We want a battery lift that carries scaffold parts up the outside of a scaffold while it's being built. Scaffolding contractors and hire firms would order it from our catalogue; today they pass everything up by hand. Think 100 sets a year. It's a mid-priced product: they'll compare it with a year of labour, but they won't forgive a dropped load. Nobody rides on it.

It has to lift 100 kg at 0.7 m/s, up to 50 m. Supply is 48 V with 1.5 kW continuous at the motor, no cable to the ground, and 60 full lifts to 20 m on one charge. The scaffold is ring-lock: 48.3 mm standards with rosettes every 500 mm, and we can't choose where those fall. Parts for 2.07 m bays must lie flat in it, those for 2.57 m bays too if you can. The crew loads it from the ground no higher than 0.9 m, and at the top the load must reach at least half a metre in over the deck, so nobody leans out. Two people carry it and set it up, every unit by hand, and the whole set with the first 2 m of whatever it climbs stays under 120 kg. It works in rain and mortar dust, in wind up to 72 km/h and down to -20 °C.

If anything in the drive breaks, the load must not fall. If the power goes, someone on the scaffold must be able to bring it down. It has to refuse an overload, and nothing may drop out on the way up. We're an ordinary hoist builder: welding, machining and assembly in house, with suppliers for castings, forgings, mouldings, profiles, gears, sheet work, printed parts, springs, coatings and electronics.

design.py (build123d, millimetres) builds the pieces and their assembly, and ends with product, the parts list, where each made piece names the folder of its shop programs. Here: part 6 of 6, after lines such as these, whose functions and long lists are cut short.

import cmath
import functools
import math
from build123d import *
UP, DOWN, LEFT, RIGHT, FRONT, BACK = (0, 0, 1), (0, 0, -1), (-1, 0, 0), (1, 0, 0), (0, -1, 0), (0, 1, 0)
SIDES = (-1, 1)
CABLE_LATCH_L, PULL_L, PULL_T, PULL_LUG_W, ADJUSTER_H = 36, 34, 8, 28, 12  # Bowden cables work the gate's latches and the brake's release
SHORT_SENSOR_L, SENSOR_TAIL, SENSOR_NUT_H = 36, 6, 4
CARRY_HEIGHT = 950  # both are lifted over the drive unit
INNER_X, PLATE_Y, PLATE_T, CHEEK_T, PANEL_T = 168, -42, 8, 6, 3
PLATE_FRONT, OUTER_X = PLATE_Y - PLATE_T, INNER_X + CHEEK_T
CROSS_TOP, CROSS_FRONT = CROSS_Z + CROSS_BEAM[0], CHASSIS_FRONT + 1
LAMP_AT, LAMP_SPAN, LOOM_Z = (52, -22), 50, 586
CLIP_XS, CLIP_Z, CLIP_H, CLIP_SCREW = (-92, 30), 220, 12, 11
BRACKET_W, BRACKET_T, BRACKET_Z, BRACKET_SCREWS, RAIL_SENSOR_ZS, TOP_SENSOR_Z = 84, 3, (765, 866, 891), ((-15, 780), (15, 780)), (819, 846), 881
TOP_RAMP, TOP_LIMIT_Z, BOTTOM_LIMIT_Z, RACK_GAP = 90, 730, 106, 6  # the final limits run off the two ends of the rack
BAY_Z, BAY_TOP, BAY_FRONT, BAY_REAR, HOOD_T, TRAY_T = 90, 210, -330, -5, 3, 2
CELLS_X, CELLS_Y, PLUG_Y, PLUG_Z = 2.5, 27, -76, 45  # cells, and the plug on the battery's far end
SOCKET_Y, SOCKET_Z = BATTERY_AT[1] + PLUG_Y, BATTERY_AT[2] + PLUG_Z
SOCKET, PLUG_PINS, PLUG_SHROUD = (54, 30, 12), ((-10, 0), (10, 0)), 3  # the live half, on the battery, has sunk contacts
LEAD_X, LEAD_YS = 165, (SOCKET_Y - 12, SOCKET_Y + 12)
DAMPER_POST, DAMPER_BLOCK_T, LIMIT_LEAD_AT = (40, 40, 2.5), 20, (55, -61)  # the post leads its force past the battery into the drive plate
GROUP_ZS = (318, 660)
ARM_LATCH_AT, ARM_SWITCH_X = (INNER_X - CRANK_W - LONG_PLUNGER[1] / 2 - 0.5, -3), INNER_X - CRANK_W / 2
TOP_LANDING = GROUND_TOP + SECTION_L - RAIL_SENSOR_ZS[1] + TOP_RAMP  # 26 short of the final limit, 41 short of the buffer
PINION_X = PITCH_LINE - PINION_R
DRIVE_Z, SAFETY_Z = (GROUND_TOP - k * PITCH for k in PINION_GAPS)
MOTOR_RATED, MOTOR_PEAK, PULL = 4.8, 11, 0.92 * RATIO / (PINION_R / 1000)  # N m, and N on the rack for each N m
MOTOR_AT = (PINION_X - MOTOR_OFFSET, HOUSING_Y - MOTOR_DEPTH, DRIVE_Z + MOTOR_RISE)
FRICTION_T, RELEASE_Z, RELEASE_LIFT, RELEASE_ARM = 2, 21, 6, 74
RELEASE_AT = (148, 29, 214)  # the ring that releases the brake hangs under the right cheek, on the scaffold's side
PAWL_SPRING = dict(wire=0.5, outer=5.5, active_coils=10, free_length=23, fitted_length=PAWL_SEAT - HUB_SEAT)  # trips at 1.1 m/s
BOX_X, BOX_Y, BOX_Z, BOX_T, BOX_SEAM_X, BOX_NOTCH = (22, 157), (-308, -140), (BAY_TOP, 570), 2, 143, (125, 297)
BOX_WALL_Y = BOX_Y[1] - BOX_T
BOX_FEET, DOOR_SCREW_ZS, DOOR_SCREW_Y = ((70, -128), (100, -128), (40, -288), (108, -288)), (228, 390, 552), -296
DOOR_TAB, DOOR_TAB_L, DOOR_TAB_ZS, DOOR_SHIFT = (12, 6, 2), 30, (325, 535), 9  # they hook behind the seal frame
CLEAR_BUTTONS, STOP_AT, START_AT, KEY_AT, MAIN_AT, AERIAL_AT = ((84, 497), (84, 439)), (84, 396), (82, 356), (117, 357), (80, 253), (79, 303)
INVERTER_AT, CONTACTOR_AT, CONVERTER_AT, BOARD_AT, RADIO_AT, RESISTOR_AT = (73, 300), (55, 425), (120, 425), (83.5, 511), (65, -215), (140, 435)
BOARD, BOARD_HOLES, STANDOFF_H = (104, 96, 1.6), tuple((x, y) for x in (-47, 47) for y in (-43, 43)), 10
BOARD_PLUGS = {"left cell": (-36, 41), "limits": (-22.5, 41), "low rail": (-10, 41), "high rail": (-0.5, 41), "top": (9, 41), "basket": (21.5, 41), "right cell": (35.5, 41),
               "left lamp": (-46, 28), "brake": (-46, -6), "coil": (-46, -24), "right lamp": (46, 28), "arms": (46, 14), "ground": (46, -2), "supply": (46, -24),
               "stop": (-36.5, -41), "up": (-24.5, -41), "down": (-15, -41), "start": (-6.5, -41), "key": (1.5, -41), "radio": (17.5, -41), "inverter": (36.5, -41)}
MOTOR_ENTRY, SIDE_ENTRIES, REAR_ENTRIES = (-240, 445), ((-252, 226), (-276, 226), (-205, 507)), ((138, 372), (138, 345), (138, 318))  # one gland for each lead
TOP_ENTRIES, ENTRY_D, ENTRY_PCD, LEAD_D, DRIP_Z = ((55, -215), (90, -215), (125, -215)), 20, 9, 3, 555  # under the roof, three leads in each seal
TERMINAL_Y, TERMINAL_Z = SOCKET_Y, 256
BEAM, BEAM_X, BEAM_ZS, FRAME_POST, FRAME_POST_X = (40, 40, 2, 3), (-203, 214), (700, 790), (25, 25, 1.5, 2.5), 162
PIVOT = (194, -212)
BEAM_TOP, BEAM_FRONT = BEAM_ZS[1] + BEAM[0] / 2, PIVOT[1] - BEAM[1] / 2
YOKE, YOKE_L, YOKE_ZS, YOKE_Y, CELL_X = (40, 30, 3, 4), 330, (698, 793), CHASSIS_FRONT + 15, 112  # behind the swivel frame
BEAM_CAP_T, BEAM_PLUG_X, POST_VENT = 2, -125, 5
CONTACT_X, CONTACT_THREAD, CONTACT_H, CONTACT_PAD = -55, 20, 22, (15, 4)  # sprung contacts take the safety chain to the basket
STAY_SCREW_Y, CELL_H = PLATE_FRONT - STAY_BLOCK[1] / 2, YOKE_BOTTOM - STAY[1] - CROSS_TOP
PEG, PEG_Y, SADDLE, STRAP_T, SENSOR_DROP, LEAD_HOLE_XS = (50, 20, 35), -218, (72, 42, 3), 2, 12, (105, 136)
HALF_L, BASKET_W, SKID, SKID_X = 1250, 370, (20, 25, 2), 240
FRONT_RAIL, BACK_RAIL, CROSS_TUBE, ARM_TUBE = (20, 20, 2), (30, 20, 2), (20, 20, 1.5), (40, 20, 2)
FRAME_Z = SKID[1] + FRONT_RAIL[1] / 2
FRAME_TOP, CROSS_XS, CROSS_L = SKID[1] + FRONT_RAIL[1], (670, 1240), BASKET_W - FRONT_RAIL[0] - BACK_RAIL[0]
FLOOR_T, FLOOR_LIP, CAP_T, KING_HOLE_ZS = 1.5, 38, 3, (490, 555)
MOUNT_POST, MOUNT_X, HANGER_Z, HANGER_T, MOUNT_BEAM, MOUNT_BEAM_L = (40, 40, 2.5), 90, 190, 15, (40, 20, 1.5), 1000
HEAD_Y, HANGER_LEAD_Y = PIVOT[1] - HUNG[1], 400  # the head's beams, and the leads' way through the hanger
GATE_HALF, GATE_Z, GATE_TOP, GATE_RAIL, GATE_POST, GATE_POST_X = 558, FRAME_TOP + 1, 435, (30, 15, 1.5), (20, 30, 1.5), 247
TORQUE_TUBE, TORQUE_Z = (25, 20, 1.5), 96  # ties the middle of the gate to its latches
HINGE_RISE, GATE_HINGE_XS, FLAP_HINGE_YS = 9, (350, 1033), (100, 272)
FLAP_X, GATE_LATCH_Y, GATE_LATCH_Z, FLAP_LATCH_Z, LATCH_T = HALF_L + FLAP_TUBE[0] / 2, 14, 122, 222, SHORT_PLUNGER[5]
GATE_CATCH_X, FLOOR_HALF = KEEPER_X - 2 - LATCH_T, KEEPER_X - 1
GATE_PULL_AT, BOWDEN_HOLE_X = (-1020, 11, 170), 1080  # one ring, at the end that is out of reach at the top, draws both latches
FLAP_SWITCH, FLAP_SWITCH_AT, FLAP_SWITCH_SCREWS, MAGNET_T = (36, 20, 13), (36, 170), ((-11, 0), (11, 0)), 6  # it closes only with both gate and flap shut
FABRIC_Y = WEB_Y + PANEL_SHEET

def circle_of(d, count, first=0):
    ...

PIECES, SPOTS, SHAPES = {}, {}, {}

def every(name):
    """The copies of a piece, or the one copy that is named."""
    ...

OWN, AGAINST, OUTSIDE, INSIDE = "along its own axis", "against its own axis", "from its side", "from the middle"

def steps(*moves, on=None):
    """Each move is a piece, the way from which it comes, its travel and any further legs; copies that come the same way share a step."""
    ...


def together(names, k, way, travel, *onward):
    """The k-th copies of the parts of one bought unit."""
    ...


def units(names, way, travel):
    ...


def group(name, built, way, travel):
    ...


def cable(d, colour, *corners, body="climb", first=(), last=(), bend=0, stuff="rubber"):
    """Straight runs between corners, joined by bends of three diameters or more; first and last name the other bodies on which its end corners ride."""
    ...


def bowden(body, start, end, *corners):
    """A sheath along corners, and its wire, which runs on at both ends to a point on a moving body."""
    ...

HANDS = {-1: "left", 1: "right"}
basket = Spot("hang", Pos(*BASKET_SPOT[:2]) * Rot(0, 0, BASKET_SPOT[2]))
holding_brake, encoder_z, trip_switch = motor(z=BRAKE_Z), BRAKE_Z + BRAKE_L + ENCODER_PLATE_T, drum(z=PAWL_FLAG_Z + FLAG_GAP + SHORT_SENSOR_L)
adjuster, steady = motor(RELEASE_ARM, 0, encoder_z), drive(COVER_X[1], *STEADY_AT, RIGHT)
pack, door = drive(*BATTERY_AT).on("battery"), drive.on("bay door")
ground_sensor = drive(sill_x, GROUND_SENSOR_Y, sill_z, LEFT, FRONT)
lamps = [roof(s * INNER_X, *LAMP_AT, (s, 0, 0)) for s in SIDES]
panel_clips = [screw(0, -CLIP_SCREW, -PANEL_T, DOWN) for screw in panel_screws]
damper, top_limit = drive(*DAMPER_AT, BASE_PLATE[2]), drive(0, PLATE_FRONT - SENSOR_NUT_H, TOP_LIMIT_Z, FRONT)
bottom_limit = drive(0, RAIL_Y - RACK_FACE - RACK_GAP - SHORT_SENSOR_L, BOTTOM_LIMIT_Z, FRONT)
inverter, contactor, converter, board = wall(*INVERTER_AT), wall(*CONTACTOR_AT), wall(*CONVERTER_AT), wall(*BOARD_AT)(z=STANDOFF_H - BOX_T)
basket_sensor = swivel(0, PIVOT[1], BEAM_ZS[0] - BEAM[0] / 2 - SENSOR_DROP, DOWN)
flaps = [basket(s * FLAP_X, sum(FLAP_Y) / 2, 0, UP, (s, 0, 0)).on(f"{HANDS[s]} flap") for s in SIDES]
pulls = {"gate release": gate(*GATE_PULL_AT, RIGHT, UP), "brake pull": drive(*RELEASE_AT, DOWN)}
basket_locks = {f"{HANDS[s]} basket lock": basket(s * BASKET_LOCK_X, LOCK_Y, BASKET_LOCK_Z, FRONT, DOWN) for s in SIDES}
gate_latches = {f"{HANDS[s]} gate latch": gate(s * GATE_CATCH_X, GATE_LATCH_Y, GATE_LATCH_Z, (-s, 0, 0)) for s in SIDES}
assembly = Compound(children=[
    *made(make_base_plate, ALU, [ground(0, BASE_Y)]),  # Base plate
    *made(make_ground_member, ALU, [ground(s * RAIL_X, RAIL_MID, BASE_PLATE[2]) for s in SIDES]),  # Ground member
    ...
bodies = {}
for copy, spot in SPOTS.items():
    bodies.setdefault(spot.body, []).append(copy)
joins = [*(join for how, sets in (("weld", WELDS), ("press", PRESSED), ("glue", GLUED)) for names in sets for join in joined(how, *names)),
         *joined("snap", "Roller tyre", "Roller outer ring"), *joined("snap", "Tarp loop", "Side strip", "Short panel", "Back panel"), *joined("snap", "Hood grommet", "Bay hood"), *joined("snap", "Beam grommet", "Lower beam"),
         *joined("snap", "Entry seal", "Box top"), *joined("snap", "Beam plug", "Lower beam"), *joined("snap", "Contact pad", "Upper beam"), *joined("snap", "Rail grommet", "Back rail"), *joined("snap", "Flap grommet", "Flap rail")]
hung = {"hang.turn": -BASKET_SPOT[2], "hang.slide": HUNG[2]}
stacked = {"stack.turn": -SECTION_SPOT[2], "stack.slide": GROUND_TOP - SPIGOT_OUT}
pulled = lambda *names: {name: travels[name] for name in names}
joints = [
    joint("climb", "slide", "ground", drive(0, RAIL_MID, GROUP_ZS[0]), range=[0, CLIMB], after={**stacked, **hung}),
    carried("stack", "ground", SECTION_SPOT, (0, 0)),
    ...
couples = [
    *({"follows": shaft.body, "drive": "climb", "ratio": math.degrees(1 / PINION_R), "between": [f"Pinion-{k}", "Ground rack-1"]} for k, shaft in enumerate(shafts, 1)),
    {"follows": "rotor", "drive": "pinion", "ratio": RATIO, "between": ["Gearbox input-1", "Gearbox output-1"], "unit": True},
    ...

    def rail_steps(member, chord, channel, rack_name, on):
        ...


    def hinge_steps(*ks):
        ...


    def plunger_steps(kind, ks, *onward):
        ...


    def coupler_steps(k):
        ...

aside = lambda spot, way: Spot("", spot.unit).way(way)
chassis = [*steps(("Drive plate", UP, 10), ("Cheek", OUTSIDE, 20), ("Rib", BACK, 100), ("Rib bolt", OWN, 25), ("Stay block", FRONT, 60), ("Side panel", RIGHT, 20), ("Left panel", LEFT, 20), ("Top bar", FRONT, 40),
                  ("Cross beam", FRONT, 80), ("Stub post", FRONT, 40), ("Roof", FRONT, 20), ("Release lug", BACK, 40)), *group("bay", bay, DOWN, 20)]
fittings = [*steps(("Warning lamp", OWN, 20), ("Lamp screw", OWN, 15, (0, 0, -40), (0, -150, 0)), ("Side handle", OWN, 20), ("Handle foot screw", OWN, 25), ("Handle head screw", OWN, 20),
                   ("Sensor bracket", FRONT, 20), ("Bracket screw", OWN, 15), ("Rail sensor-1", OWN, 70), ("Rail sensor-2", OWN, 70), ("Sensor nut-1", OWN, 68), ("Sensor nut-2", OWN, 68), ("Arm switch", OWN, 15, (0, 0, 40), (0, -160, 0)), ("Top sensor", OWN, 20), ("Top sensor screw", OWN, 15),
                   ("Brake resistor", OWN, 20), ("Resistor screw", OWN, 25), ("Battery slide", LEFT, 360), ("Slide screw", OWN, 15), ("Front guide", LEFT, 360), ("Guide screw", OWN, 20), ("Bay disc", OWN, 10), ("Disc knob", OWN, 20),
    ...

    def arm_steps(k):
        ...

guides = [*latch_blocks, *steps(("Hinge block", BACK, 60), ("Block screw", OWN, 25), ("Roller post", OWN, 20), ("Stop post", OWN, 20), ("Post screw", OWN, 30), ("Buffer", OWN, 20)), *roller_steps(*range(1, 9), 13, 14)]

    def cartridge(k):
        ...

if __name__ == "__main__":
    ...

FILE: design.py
    gear_motor = [*units(("Gearbox case", "Gearbox output", "Gearbox input"), UP, 10), *units(("Motor case", "Motor winding", "Motor rotor"), UP, 45), *steps(("Motor screw", OWN, 150)),
                  *units(("Brake flange", "Brake body", "Brake armature", "Brake disc", "Brake dust ring", "Brake release"), UP, 70), *steps(("Encoder plate", OWN, 30), ("Brake screw", OWN, 65), ("Cable adjuster", OWN, 15)), *units(("Encoder reader", "Encoder ring"), UP, 25),
                  *steps(("Reader screw", OWN, 20), ("Ring set screw", OWN, 10))]
    flyweight = [*steps(("Pawl carrier", OWN, 10), ("Pawl pin", AGAINST, 40), ("Pawl spring", OWN, 30)), *group("pawl", steps(("Pawl", OWN, 10), ("Pawl bush", OWN, 10)), FRONT, 20), *steps(("Pawl washer", OWN, 10), ("Pawl screw", OWN, 15))]
    brake_lid = steps(("Brake lid", OWN, 10), ("Brake lid seal", AGAINST, 10), ("Trip switch", OWN, 35), ("Sensor nut-4", OWN, 35), ("Sensor nut-5", OWN, 55))
    train = [*cartridge(1), *cartridge(2), *steps(("Brake drum", OWN, 50)), *group("flyweight", flyweight, FRONT, 45),
             *steps(("End washer-3", OWN, 10), ("Shaft screw-3", OWN, 25), ("Pawl flag", OWN, 20), ("Pawl flag screw", OWN, 20), ("Pilot ring", OWN, 25), ("Brake lining-1", OWN, 25), ("Catch ring", OWN, 25), ("Brake lining-2", OWN, 15), ("Pressure ring", OWN, 15), ("Disc spring", OWN, 10), ("Pressure shim", OWN, 10), ("Pressure screw", OWN, 35)),
             *group("brake lid", brake_lid, FRONT, 55), *steps(("Brake lid screw", OWN, 30)),
             *group("gear motor", gear_motor, FRONT, 50), *steps(("Housing screw", OWN, 100), ("Pinion guard", OWN, 70), ("Guard screw", OWN, 11, (0, 130, 0)))]
    box_door = [*steps(("Box door", OWN, 10), ("Door tab", BACK, 10)), *(step for names in (("Travel button", "Travel lens"), ("Stop button", "Stop head"), ("Start button", "Start cap"), ("Key switch", "Key barrel"), ("Main switch", "Main knob"), ("Aerial socket", "Aerial")) for step in units(names, UP, 45)),
                *steps(("Large panel nut", OWN, 45), ("Small panel nut", OWN, 45), ("Aerial nut", OWN, 15))]
    box = [*steps(("Box back", UP, 10), ("Standoff", AGAINST, 15), ("Door nut", OWN, 10)), *group("box floor", steps(("Box floor", UP, 10), ("Radio stud", AGAINST, 15)), DOWN, 100),
           *steps(("Box side", RIGHT, 20), ("Seal frame", UP, 360), ("Box top", UP, 10), ("Entry seal", OWN, 10), ("Motor gland", OWN, 10), ("Gland", OWN, 10), ("Motor gland nut", OWN, 25, (0, -130, 0)),
                  *((f"Gland nut-{k}", OWN, 25, (0, 0, 20), (0, -130, 0)) for k in (1, 2, 3)), *((f"Gland nut-{k}", OWN, 15, (-30, 0, 0), (0, -170, 0)) for k in (4, 5, 6)),
                  ("Inverter", OWN, 60, (0, 0, 90), (10, 0, 0), (0, -110, 0)), ("Radio", UP, 40, (10, 0, 0), (0, 0, 80), (0, -110, 0)), ("Radio nut", OWN, 25, (10, 0, 0), (0, -110, 0)), ("Power terminal", OWN, 15), ("Terminal screw", OWN, 20, (0, -60, 0)),
                  ("Contactor", OWN, 170), ("Converter", OWN, 70, (-10, 0, 0), (0, -100, 0)), ("Unit screw", OWN, 15), ("Controller board", OWN, 170), ("Board screw", OWN, 170), ("Door gasket", FRONT, 10))]
    yoke = steps(("Lower yoke", UP, 10), ("Yoke post", UP, 10), ("Upper yoke", UP, 10), ("Yoke sleeve", UP, 140), ("Pivot lug", UP, 10), ("Latch lug", UP, 10), ("Lower lug", DOWN, 10), ("Stop pin-1", AGAINST, 60), ("Pivot bush", OWN, 15),
                 ("Shield insert", AGAINST, 15), ("Shield", OWN, 10), ("Shield screw", OWN, 15), ("Sensor magnet", OWN, 10), ("Magnet screw", OWN, 15))
    frame = [*steps(("Lower beam", UP, 10), ("Frame post", UP, 10), ("Upper beam", UP, 10), ("Pivot boss", OWN, 45), ("Stop pin-2", AGAINST, 60), ("Basket peg", UP, 10), ("Saddle plate", FRONT, 10), ("Sensor strap", DOWN, 10), ("Beam cap", OWN, 10), ("Beam grommet", OWN, 10), ("Beam plug", OWN, 10), ("Contact pad", OWN, 10)),
             *units(("Basket sensor", "Basket sensor plug"), UP, 10), *steps(("Basket sensor nut", FRONT, 30), ("Basket sensor screw", OWN, 30))]
    head = [*steps(("Load cell", FRONT, 50), ("Cell screw", OWN, 80, (0, -250, 0)), ("Stay-1", FRONT, 140), ("Stay-2", FRONT, 140)), *group("yoke", yoke, FRONT, 60),
            *steps(("Stay-3", UP, 10), ("Stay-4", UP, 10), ("Stay screw-1", OWN, 140, (0, -330, 0)), ("Stay screw-2", OWN, 140, (0, -330, 0)), ("Stay screw-3", OWN, 25), ("Stay screw-4", OWN, 25), ("Yoke screw", OWN, 155)), *group("swivel frame", frame, FRONT, 70), *steps(("Pivot pin", OWN, 45), ("Pivot screw", OWN, 55)), *plunger_steps("Plunger", [1])]
    battery = [*steps(("Battery case", UP, 10), ("Battery handle", OWN, 10), ("Battery handle screw", OWN, 15), ("Battery socket", OWN, 15), ("Socket screw", OWN, 15), ("Key rib", DOWN, 10), ("Cell block", UP, 80),
                    ("Battery protection", UP, 70), ("Battery fuse", UP, 70), ("Pack screw", OWN, 75)), *units(("Battery lid", "Lid gasket"), UP, 10), *steps(("Lid screw", OWN, 35))]
    cover = steps(("Drive cover", UP, 10), ("Cover spacer", OWN, 10), ("Spacer screw", OWN, 12), ("Cover stud", OWN, 12), ("Stud nut", OWN, 25))
    drive_unit = [*chassis, *fittings, *guides, *head, *train, {"group": "control box", "steps": box}, {"put": ["@control box"], "path": [[0, 0, 2], [0, -250, 0]]},
                  *(step for k, (_, y) in enumerate(BOX_FEET, 1) for step in steps((f"Box foot screw-{k}", OWN, 60, (0, 200 if y > BOX_Y[1] else -100, 0)))),
                  {"group": "box door", "steps": box_door}, {"put": ["@box door"], "path": [[-DOOR_SHIFT, 0, 0], [0, -60, 0]]},
                  *steps(("Box door screw", OWN, 10)), *group("drive cover", cover, FRONT, 180), *steps(("Cover screw", OWN, 15)), *group("battery", battery, LEFT, 360), *group("bay door", steps(("Bay door", LEFT, 10), ("Door pad", AGAINST, 10)), LEFT, 20), *steps(("Door hinge screw", OWN, 10), ("Door knob", OWN, 15))]

    def sheet_steps(on):
        return [*steps(("Front sheet", UP, 500), ("Back sheet", UP, 500), ("Apron", BACK, 20), ("Tail plate", BACK, 60), ("Corner plate", FRONT, 20), ("Sheet bolt", OWN, 100), ("Apron nut", OWN, 15), on=on),
                {"put": [copy for copy in every("Tarp loop") if SPOTS[copy].body == on], "in_place": "threaded"}]

    gate_steps = steps(("Gate rail-1", UP, 10), ("Gate post", UP, 10), ("Gate rail-2", UP, 10), ("Gate panel", FRONT, 40), ("Short panel", FRONT, 40), ("Divider", FRONT, 20), ("Bar arm", FRONT, 30), ("Gate bar", RIGHT, 480),
                       ("Lever", UP, 10), ("Side strip", FRONT, 40), ("Hinge strap", FRONT, 10), ("Gate catch", BACK, 10), ("Sheet tab", BACK, 20), ("Tube foot", BACK, 20), ("Torque tube", BACK, 40), ("Gate pull lug", BACK, 40), ("Gate magnet", OWN, 10), ("Gate magnet screw", OWN, 15), on="gate")
    flap_steps = lambda on: steps(("Flap top rail", UP, 10), ("End pin", UP, 30), ("Flap post", DOWN, 10), ("Flap panel", OUTSIDE, 20), ("Flap rail", DOWN, 10), ("Switch pad", INSIDE, 20), ("Flap switch", OWN, 10), ("Flap switch screw", OWN, 20), on=on)
    basket_steps = [*steps(("Front rail", UP, 10), ("Cross tube", BACK, 10), ("Floor arm", BACK, 10), ("Back rail", BACK, 10), ("Skid", DOWN, 10), ("Arm doubler", DOWN, 10), ("Floor", UP, 10), ("Gate keeper", UP, 10), ("King post", UP, 10), ("Post cap", UP, 10), ("End post", UP, 10),
                           ("Chord", BACK, 30), ("Diagonal", BACK, 30), ("Strut", BACK, 30), ("Truss brace", BACK, 30), ("Mount post", BACK, 10), ("Hanger", BACK, 10), ("Mount beam", BACK, 100), ("Latch arm", BACK, 100), ("Lock plate", BACK, 20), ("Flap catch", BACK, 10), on="hang"),
                    *plunger_steps("Lock plunger", [1, 2, 3]), *steps(("Flap guide", FRONT, 10), ("Flap guide screw", OWN, 15), ("Back panel", FRONT, 20), ("Side strip", FRONT, 20), on="hang"), *hinge_steps(3, 4, 5, 6), *units(("Gate hinge base", "Gate hinge leaf"), FRONT, 30),
                    *group("gate", gate_steps, aside(basket, UP), 130), *(step for s in SIDES for step in group(f"{HANDS[s]} flap", flap_steps(f"{HANDS[s]} flap"), aside(basket, UP), 250)),
                    *steps(("Contact head", OWN, 15), ("Rail grommet", OWN, 10), ("Flap grommet", OWN, 10)),
                    *(step for k, s in enumerate(SIDES, 1) for step in steps((f"Back apron-{k}", DOWN, 56, (s * 620, 0, 0), (0, 100, 0)))), *sheet_steps("hang"), *sheet_steps("gate"), *steps(("Lever cap", OWN, 15), ("Bar cap", OWN, 15)),
                    *plunger_steps("Cable latch", [1, 2], (0, 60, 0), (0, 0, 400)), *plunger_steps("Plunger", [2, 3]), together(("Pull body", "Pull ring"), 1, UP, 36, (0, 60, 0), (0, 0, 400))]
    section_steps = [*rail_steps("Side member", "Rear chord", "Tie track", "Rack", "stack"), *steps(("Spigot", DOWN, 65), ("Spigot pin", OWN, 35), ("Rail key", DOWN, 30), ("End stop", FRONT, 10), ("End stop screw", OWN, 100)),
                     *plunger_steps("Long plunger", [5]), *(step for k in (2, 3, 4) for step in coupler_steps(k))]
    order = [{"put": ["Base plate-1"]}, *rail_steps("Ground member", "Ground chord", "Ground track", "Ground rack", "ground"), *plunger_steps("Long plunger", [6]), *coupler_steps(1),
             *group("drive unit", drive_unit, FRONT, 100), *(step for k in range(1, 5) for step in arm_steps(k)), *group("basket", basket_steps, UP, 50), *group("rail section", section_steps, UP, 50)]

    def to_board(plug, y):
        """The last two corners of a lead that comes square onto its plug."""
        x, face, z = board.point(*BOARD_PLUGS[plug], BOARD[2])
        return (x, y, z), (x, face, z)

    def from_above(entry, hole, plug, y, drip=False):
        """Under the roof, down through its own hole in a seal and on to the board. A lead from the head first dips behind the box, where its water drips off."""
        x, seal_y = (a + b for a, b in zip(TOP_ENTRIES[entry], circle_of(ENTRY_PCD, 3, 90)[hole]))
        loop = [(x, y, CROSS_TOP), (x, y, DRIP_Z), (x, BOX_Y[1] + 10, DRIP_Z), (x, BOX_Y[1] + 10, LOOM_Z)] if drip else [(x, y, LOOM_Z)]
        return *loop, (x, seal_y, LOOM_Z), (x, seal_y, BOARD_AT[1] + BOARD_PLUGS[plug][1]), *to_board(plug, -182)

    def panel_leads(spot, plug, y):
        """The cores from a control on the door to its plug; a lit button has a third for its lamp, the stop button a pair for each contact."""
        corners = [(spot[0], BOX_Y[0] + 42, spot[1]), (spot[0], y, spot[1]), *to_board(plug, y)]
        colours = ("red", "blue", "black", "white")[:4 if spot == STOP_AT else 3 if spot in CLEAR_BUTTONS else 2]
        return [cable(1.8, colour, *((x + 2.5 * (k - (len(colours) - 1) / 2), depth, z) for x, depth, z in corners)) for k, colour in enumerate(colours)]

    plus_y, minus_y = LEAD_YS
    (motor_y, motor_z), ((low_y, low_z), (coax_y, _), (brake_y, brake_z)) = MOTOR_ENTRY, SIDE_ENTRIES
    (rear_x, ground_z), (_, resistor_z), (_, arms_z) = REAR_ENTRIES
    stud_y, stud_z, signal_z = BOX_WALL_Y - 43, INVERTER_AT[1] + 44, INVERTER_AT[1] - 49
    switch_y, (clip_x, _, clip_z), upright_clip_y = PLATE_FRONT - 20, panel_clips[0].point(z=CLIP_H), panel_clips[2].point()[1]
    cell_z, sensor_z, reader_z = CROSS_TOP + CELL_H / 2 - 1, basket_sensor.point(z=7)[2], MOTOR_AT[2] + encoder_z + 5
    in_pack = lambda d, colour, *corners: cable(d, colour, *(pack.point(*corner) for corner in corners), body="battery")
    in_basket = lambda *corners: [basket.point(*corner) for corner in corners]
    (limit_x, limit_y), trip_y, top_limit_y = LIMIT_LEAD_AT, trip_switch.point(z=SENSOR_TAIL)[1], top_limit.point(z=24)[1]
    (pull_x, pull_y, pull_z), tube_y, latch_x = GATE_PULL_AT, FABRIC_Y + TORQUE_TUBE[0] / 2, GATE_CATCH_X - CABLE_LATCH_L

    def gate_cable(k, name, rise, *corners):
        """From the ring pull, beside the other cable, to a latch."""
        ends = [(body, spot.point(rise * (body != name), 0, z)) for body, spot, z in (("gate release", pulls["gate release"], 10 - PULL_L), (name, gate_latches[name], 10))]
        return bowden("gate", *ends, *in_basket((pull_x - PULL_L, pull_y, pull_z + rise), *corners, (k * latch_x, GATE_LATCH_Y, GATE_LATCH_Z)))

    def flap_lead(s, flap):
        """Down the flap and through its rail, along the hinge line, where it only twists, and through the back rail to the contact head."""
        (y, z), x, axis_x, axis_z, rail_y, beside = FLAP_SWITCH_AT, s * FLAP_X, s * (HALF_L + HINGE_RISE), GATE_Z - HINGE_RISE, BASKET_W - BACK_RAIL[0] / 2, CONTACT_X + s * 1.6
        face, top = x - s * FLAP_SWITCH[2] / 2, HANGER_Z + HANGER_T + CONTACT_H
        on_flap = [(face, y, z - FLAP_SWITCH[0] / 2), (face, y, 130), (x, y, 100), (x, y, GATE_Z + 4), (x, 100, GATE_Z + 4), (x, 200, axis_z + 20), (x, BASKET_W + 25, axis_z + 20), (axis_x, BASKET_W + 25, axis_z)]
        onward = [(axis_x, rail_y, axis_z), (-s * CONTACT_X, rail_y, FRAME_Z), (-s * CONTACT_X, HANGER_LEAD_Y - 4, FRAME_Z), (beside, HANGER_LEAD_Y, 150), (beside, HANGER_LEAD_Y, top + 18), (beside, HEAD_Y, top + 18), (beside, HEAD_Y, top)]
        return cable(LEAD_D, "black", *in_basket(*on_flap, *onward), body="hang", first=[flap.body] * len(on_flap))

    # 48 V, 35 A rated and 80 A peak: cells, protection module and 80 A fuse, blind-mate socket and plug, terminal, contactor, inverter; 10 mm2 leads.
    #   The inverter drives the motor (3 x 6 mm2), reads the encoder (green lead) and switches the braking resistor. It stops if its bus falls silent.
    # 24 V, 2.5 A: the terminal's 5 A fused tap, main switch, converter, controller board. The board's three MOSFET outputs switch the holding brake (1 A),
    #   the contactor coil (0.2 A) and both lamps (0.2 A).
    #   Board inputs: two travel buttons, start button, key switch, both rail sensors, top and ground sensors. RS-485 links inverter and radio.
    # Safety chain, two channels, wired past the processor: flap switches and basket sensor, the four arm switches, the limits (bottom, top, and the fall brake's
    #   trip switch), the radio's stop contacts and the stop button. Each channel holds one force-guided relay in. Both stops come last, and no wire behind them
    #   leaves the box, so a short in a lead can't bridge them. The processor reads each relay's break contact and won't start unless both have dropped.
    # Recall: the remote's hold-to-run contacts bridge the limits only. The unit then creeps at 0.1 m/s: down if the rail sensors are off the rack, else up.
    #   So it leaves the ground, a final limit or a caught fall brake. In work it lands 130 mm up, where the ground sensor is clear of its blind zone.
    # 24 V safe, 1.2 A: the relays' make contacts, in series, feed the inverter's safe torque off, the contactor coil and, through the contactor's auxiliary contact, the brake.
    # Without power, a pull down on the ring, or on a cord tied to it, lifts the brake. The unit sinks toward the hand and slackens the pull, so it goes no faster than the hand.
    #   The hand-held radio remote, with its own stop button, is left out
    # 5 V, 0.1 A: the board's regulator, for its processor and the two load cells, which are read one by one so that a one-sided load is refused.
    cables = [
        in_pack(6.3, "black", (-100, CELLS_Y - 75, 74), (-100, PLUG_Y, 74), (-100, PLUG_Y, 25)),
        in_pack(6.3, "black", (0, PLUG_Y + 10, 25), (0, PLUG_Y + 10, PLUG_Z), (138, PLUG_Y + 10, PLUG_Z)),
        in_pack(6.3, "red", (55, CELLS_Y - 75, 74), (55, PLUG_Y - 2, 74), (55, PLUG_Y - 2, 29)),
        in_pack(6.3, "red", (76, PLUG_Y - 4, 29), (76, PLUG_Y - 10, 50), (138, PLUG_Y - 10, PLUG_Z)),
        in_pack(4, "grey", (-50, CELLS_Y - 75, 74), (-50, PLUG_Y, 74), (-50, PLUG_Y, 25)),
        *(cable(6.3, colour, (LEAD_X, y, SOCKET_Z + SOCKET[1] / 2 + PLUG_SHROUD), (LEAD_X, y, TERMINAL_Z), (BOX_NOTCH[0] + 16, y, TERMINAL_Z)) for colour, y in (("red", plus_y), ("black", minus_y))),
        cable(6.3, "red", (115, plus_y, TERMINAL_Z), (94, plus_y, TERMINAL_Z), (94, -250, 310), (46, -218, 380), (46, -218, CONTACTOR_AT[1]), (46, -196, CONTACTOR_AT[1])),
        cable(6.3, "red", (64, -196, CONTACTOR_AT[1]), (64, -218, CONTACTOR_AT[1]), (88, -218, stud_z), (88, stud_y, stud_z)),
        cable(6.3, "black", (115, minus_y, TERMINAL_Z), (96, minus_y + 6, TERMINAL_Z), (103, -222, stud_z), (103, stud_y, stud_z)),
        cable(10, "black", (MOTOR_AT[0] + 62, motor_y, motor_z), (58, motor_y, motor_z), (58, motor_y, stud_z), (58, stud_y, stud_z)),
        cable(5, "#3f9a3a", (-36.6, motor_y, reader_z), (-20, motor_y, reader_z), (-20, -293.5, reader_z), (-20, -293.5, 255), (-20, -305, low_z), (-20, low_y, low_z), (50, low_y, low_z), (50, low_y, signal_z + 8), (50, stud_y - 1, signal_z)),
        cable(4, "black", (-44.2, brake_y, brake_z), *to_board("brake", brake_y)),
        cable(6, "black", (rear_x, PLATE_FRONT - 20, resistor_z), (rear_x, -168, resistor_z), (INVERTER_AT[0] + 42, -168, resistor_z)),
        cable(2.5, "red", (115, plus_y, TERMINAL_Z + 3), (102, plus_y, TERMINAL_Z + 3), (102, -256, MAIN_AT[1]), (84, -256, MAIN_AT[1]), (84, -266, MAIN_AT[1])),
        cable(2.5, "red", (76, -266, MAIN_AT[1]), (76, -236, MAIN_AT[1]), (110, -236, 400), (110, -162, 400)),
        cable(2.5, "black", (115, minus_y, TERMINAL_Z + 3), (106, minus_y, TERMINAL_Z + 3), (112, -232, 320), (130, -232, 400), (130, -162, 400)),
        cable(4, "grey", (134, -162, 450), (134, -190, 450), *to_board("supply", -190)),
        cable(4, "grey", (55, -170, CONTACTOR_AT[1] + 19), (55, -170, 456), (37, -190, 463), *to_board("coil", -190)),
        *panel_leads(STOP_AT, "stop", -254), *panel_leads(CLEAR_BUTTONS[0], "up", -226), *panel_leads(CLEAR_BUTTONS[1], "down", -232), *panel_leads(START_AT, "start", -248), *panel_leads(KEY_AT, "key", -244),
        cable(4, "grey", (88, -212, BAY_TOP + 22), (88, -212, 290), (112, -208, 330), *to_board("radio", -208)),
        cable(4, "grey", (100, stud_y - 1, signal_z), (100, -200, signal_z), (118, -200, 330), *to_board("inverter", -200)),
        cable(3.5, "black", (AERIAL_AT[0] - 5, -317, AERIAL_AT[1]), (45, -316, 301), (6, -314, 284), (-11, -312, 255), (-11, -306, low_z), (-11, coax_y, low_z), (75, coax_y, low_z), (75, RADIO_AT[1] - 22, low_z)),
        *(cable(LEAD_D, "black", (s * CELL_X, YOKE_Y + 30, cell_z), (s * CELL_X, -108, cell_z), *from_above(entry, hole, plug, -108, drip=True)) for s, entry, hole, plug in ((-1, 0, 1, "left cell"), (1, 2, 2, "right cell"))),
        *(cable(LEAD_D, "black", lamp.point(), (TOP_ENTRIES[entry][0], *lamp.point()[1:]), *from_above(entry, hole, plug, -260)) for lamp, entry, hole, plug in zip(lamps, (0, 2), (0, 0), ("left lamp", "right lamp"))),
        # One lead runs from the bottom limit to the top limit and the trip switch, and on to the board
        cable(LEAD_D, "black", bottom_limit.point(z=SENSOR_TAIL), (0, -43, BOTTOM_LIMIT_Z), (0, -43, 135), (limit_x - 25, limit_y, 165), (limit_x, limit_y, 165), (limit_x, limit_y, TOP_LIMIT_Z), (limit_x, -92, TOP_LIMIT_Z), (1.5, -92, TOP_LIMIT_Z), (1.5, top_limit_y, TOP_LIMIT_Z)),
        cable(LEAD_D, "black", (-1.5, top_limit_y, TOP_LIMIT_Z), (-1.5, -92, TOP_LIMIT_Z), (PINION_X, -92, TOP_LIMIT_Z), (PINION_X, -92, 575), (PINION_X - 4, trip_y - 12, 575), (PINION_X - 1.5, trip_y - 12, SAFETY_Z), (PINION_X - 1.5, trip_y, SAFETY_Z)),
        cable(LEAD_D, "black", (PINION_X + 1.5, trip_y, SAFETY_Z), (PINION_X + 1.5, trip_y - 12, SAFETY_Z), *((x, trip_y - 12, LOOM_Z - 6) for x in (PINION_X + 1.5, TOP_ENTRIES[0][0] + 4)), *from_above(0, 2, "limits", trip_y - 12)[1:]),
        *(cable(LEAD_D, "black", (0, PLATE_FRONT - 27, z), (0, y, z), (0, y, 680), *from_above(1, hole, plug, y, drip=True)) for z, y, hole, plug in zip(RAIL_SENSOR_ZS, (-98, -103), (1, 0), ("low rail", "high rail"))),
        cable(LEAD_D, "black", (0, -60, TOP_SENSOR_Z + 15), (0, -60, 906), (19, -66, 906), (19, -84, 690), *from_above(1, 2, "top", -84, drip=True)),
        cable(LEAD_D, "black", (70, PIVOT[1], sensor_z), (LEAD_HOLE_XS[0] + 1, PIVOT[1], sensor_z), (LEAD_HOLE_XS[0] + 1, PIVOT[1], BEAM_ZS[0]), (LEAD_HOLE_XS[1], PIVOT[1], BEAM_ZS[0]), (LEAD_HOLE_XS[1], PIVOT[1], 731), (146, -195, 731), (182, -195, 731), (*PIVOT, 738),
              (*PIVOT, 760), (178, -194, 762), (145, -178, 755), (145, -102, 720), (145, -102, 660), *from_above(2, 1, "basket", -102, drip=True), first=["swivel"] * 8),
        cable(LEAD_D, "black", *((x, PIVOT[1] + dy, z) for x, dy, z in ((CONTACT_X, 0, BEAM_TOP - BEAM[2] - 6), (CONTACT_X, 0, BEAM_ZS[1] - 5), (-POST_VENT, 0, BEAM_ZS[1] - 5), (-POST_VENT, 0, BEAM_ZS[0]),
              (LEAD_HOLE_XS[0] - 2.4, 0, BEAM_ZS[0]), (LEAD_HOLE_XS[0] - 2.4, 0, sensor_z + 3.2), (70, 0, sensor_z + 3.2))), body="swivel"),
        *(flap_lead(s, flap) for s, flap in zip(SIDES, flaps)),
        *gate_cable(-1, "left gate latch", 2.1, (30 - latch_x, pull_y, pull_z + 2.1), (30 - latch_x, GATE_LATCH_Y, GATE_LATCH_Z)),
        *gate_cable(1, "right gate latch", -2.1, (-BOWDEN_HOLE_X - 55, pull_y, pull_z - 2.1), (-BOWDEN_HOLE_X - 55, tube_y, TORQUE_Z + 34), (20 - BOWDEN_HOLE_X, tube_y, TORQUE_Z), (BOWDEN_HOLE_X - 20, tube_y, TORQUE_Z),
                    (BOWDEN_HOLE_X + 37, tube_y, GATE_LATCH_Z), (latch_x - 25, GATE_LATCH_Y, GATE_LATCH_Z)),
        *bowden("climb", ("brake release", holding_brake.point(RELEASE_ARM, 0, RELEASE_Z - 4)), ("brake pull", pulls["brake pull"].point(z=10 - PULL_L)), adjuster.point(z=ADJUSTER_H), (*adjuster.point()[:2], 577), (adjuster.point()[0], -70, 577),
                (72, -70, 577), (72, -70, 275), (76, -15, 275), (*RELEASE_AT[:2], 275), pulls["brake pull"].point(z=-PULL_L)),
        cable(LEAD_D, "black", ground_sensor.point(30, -18, 8), (-185, -30, 64.5), (-157, -30, 64.5), (-157, 0, 64.5), (-157, 0, CLIP_Z), (-140, PLATE_Y + CLIP_H, CLIP_Z), (85, PLATE_Y + CLIP_H, CLIP_Z), (85, -30, 264), (85, -90, 264),
              (rear_x, -100, ground_z), (rear_x, -196, ground_z), (146, -196, 470), *to_board("ground", -196)),
        # One lead runs from arm switch to arm switch, and on to the board
        cable(LEAD_D, "black", (-ARM_SWITCH_X, switch_y, GROUP_ZS[0]), (clip_x, -84, GROUP_ZS[0]), (clip_x, -84, clip_z), (clip_x, upright_clip_y, clip_z), (clip_x, upright_clip_y, 500), (clip_x, -100, 590), (clip_x, -100, GROUP_ZS[1]), (-ARM_SWITCH_X, switch_y, GROUP_ZS[1])),
        cable(LEAD_D, "black", *((s * ARM_SWITCH_X, y, GROUP_ZS[1]) for s, y in ((-1, switch_y), (-1, -82), (1, -82), (1, switch_y)))),
        cable(LEAD_D, "black", *((ARM_SWITCH_X, y, z) for y, z in ((switch_y, GROUP_ZS[1]), (-90, GROUP_ZS[1]), (-90, GROUP_ZS[0]), (switch_y, GROUP_ZS[0])))),
        cable(LEAD_D, "black", (ARM_SWITCH_X, switch_y, arms_z), (ARM_SWITCH_X, -84, arms_z), (rear_x, -106, arms_z), (rear_x, -204, arms_z), (150, -204, 480), *to_board("arms", -204)),
    ]

    product = {
        "name": "Scaffold material lift robot",
        "yearly": 100,
        "pieces": PIECES,
        "bodies": bodies,
        "joins": joins,
        "joints": joints,
        "couples": couples,
        "followers": [{"joint": "damper", "between": ["Damper rod-1", "Base plate-1"], "toward": 1}],
        "stops": [{"joint": "swivel", "at": 0, "between": ["Upper beam-1", "Stop pin-1"]}, {"joint": "swivel", "at": 90, "between": ["Stop pin-2", "Pivot lug-1"]}],
        "springs": [{"copy": "Pawl spring-1", "from": ["safety pinion", SPOTS["Pawl spring-1"].point()], "to": ["pawl", SPOTS["Pawl spring-1"].point(z=PAWL_SPRING["fitted_length"])]}],
        "drives": [{"joint": "climb", "by": ["Motor case-1", "Motor rotor-1"], "rated": round(MOTOR_RATED * PULL), "peak": round(MOTOR_PEAK * PULL), "speed": 700, "brake": True}],
        "tools": [{"on": "Floor-1", "at": basket.point(0, BASKET_W / 2, FRAME_TOP + FLOOR_T), "payload_kg": 100}],
        "carries": [{"on": ["Floor-1"], "newtons": 1000}],
        "cables": cables,
        "order": order,
        "mounted": ["Base plate-1"],  # the ground holds the plate, and a scaffold rosette each coupler; the scaffold is left out
        "stands": False,
        "show": [
            {"move": {"hang.slide": CARRY_HEIGHT}, "seconds": 0.5},
            {"move": {"hang.turn": hung["hang.turn"], **pulled(*basket_locks, "ground latch")}, "seconds": 0.7},
            {"move": {"hang.slide": hung["hang.slide"], "stack.slide": CARRY_HEIGHT}, "seconds": 0.5},
            {"move": {"stack.turn": stacked["stack.turn"], **dict.fromkeys(basket_locks, 0)}, "seconds": 0.6},
            {"move": {"stack.slide": stacked["stack.slide"]}, "seconds": 0.4},
            {"move": {"ground latch": 0}, "seconds": 0.1},
            {"move": {"climb": TOP_LANDING}, "seconds": 1.8},
            {"move": pulled("head latch", "swing latch"), "seconds": 0.1},
            {"move": {"swivel": 90}, "seconds": 0.9},
            {"move": {"head latch": 0, "swing latch": 0}, "seconds": 0.1},
            {"move": pulled("right flap latch"), "seconds": 0.1},
            {"move": {"right flap": 90}, "seconds": 0.8},
        ],
        "spec": {"grams": 90000, "volts": 48, "watts": 1500},
    }
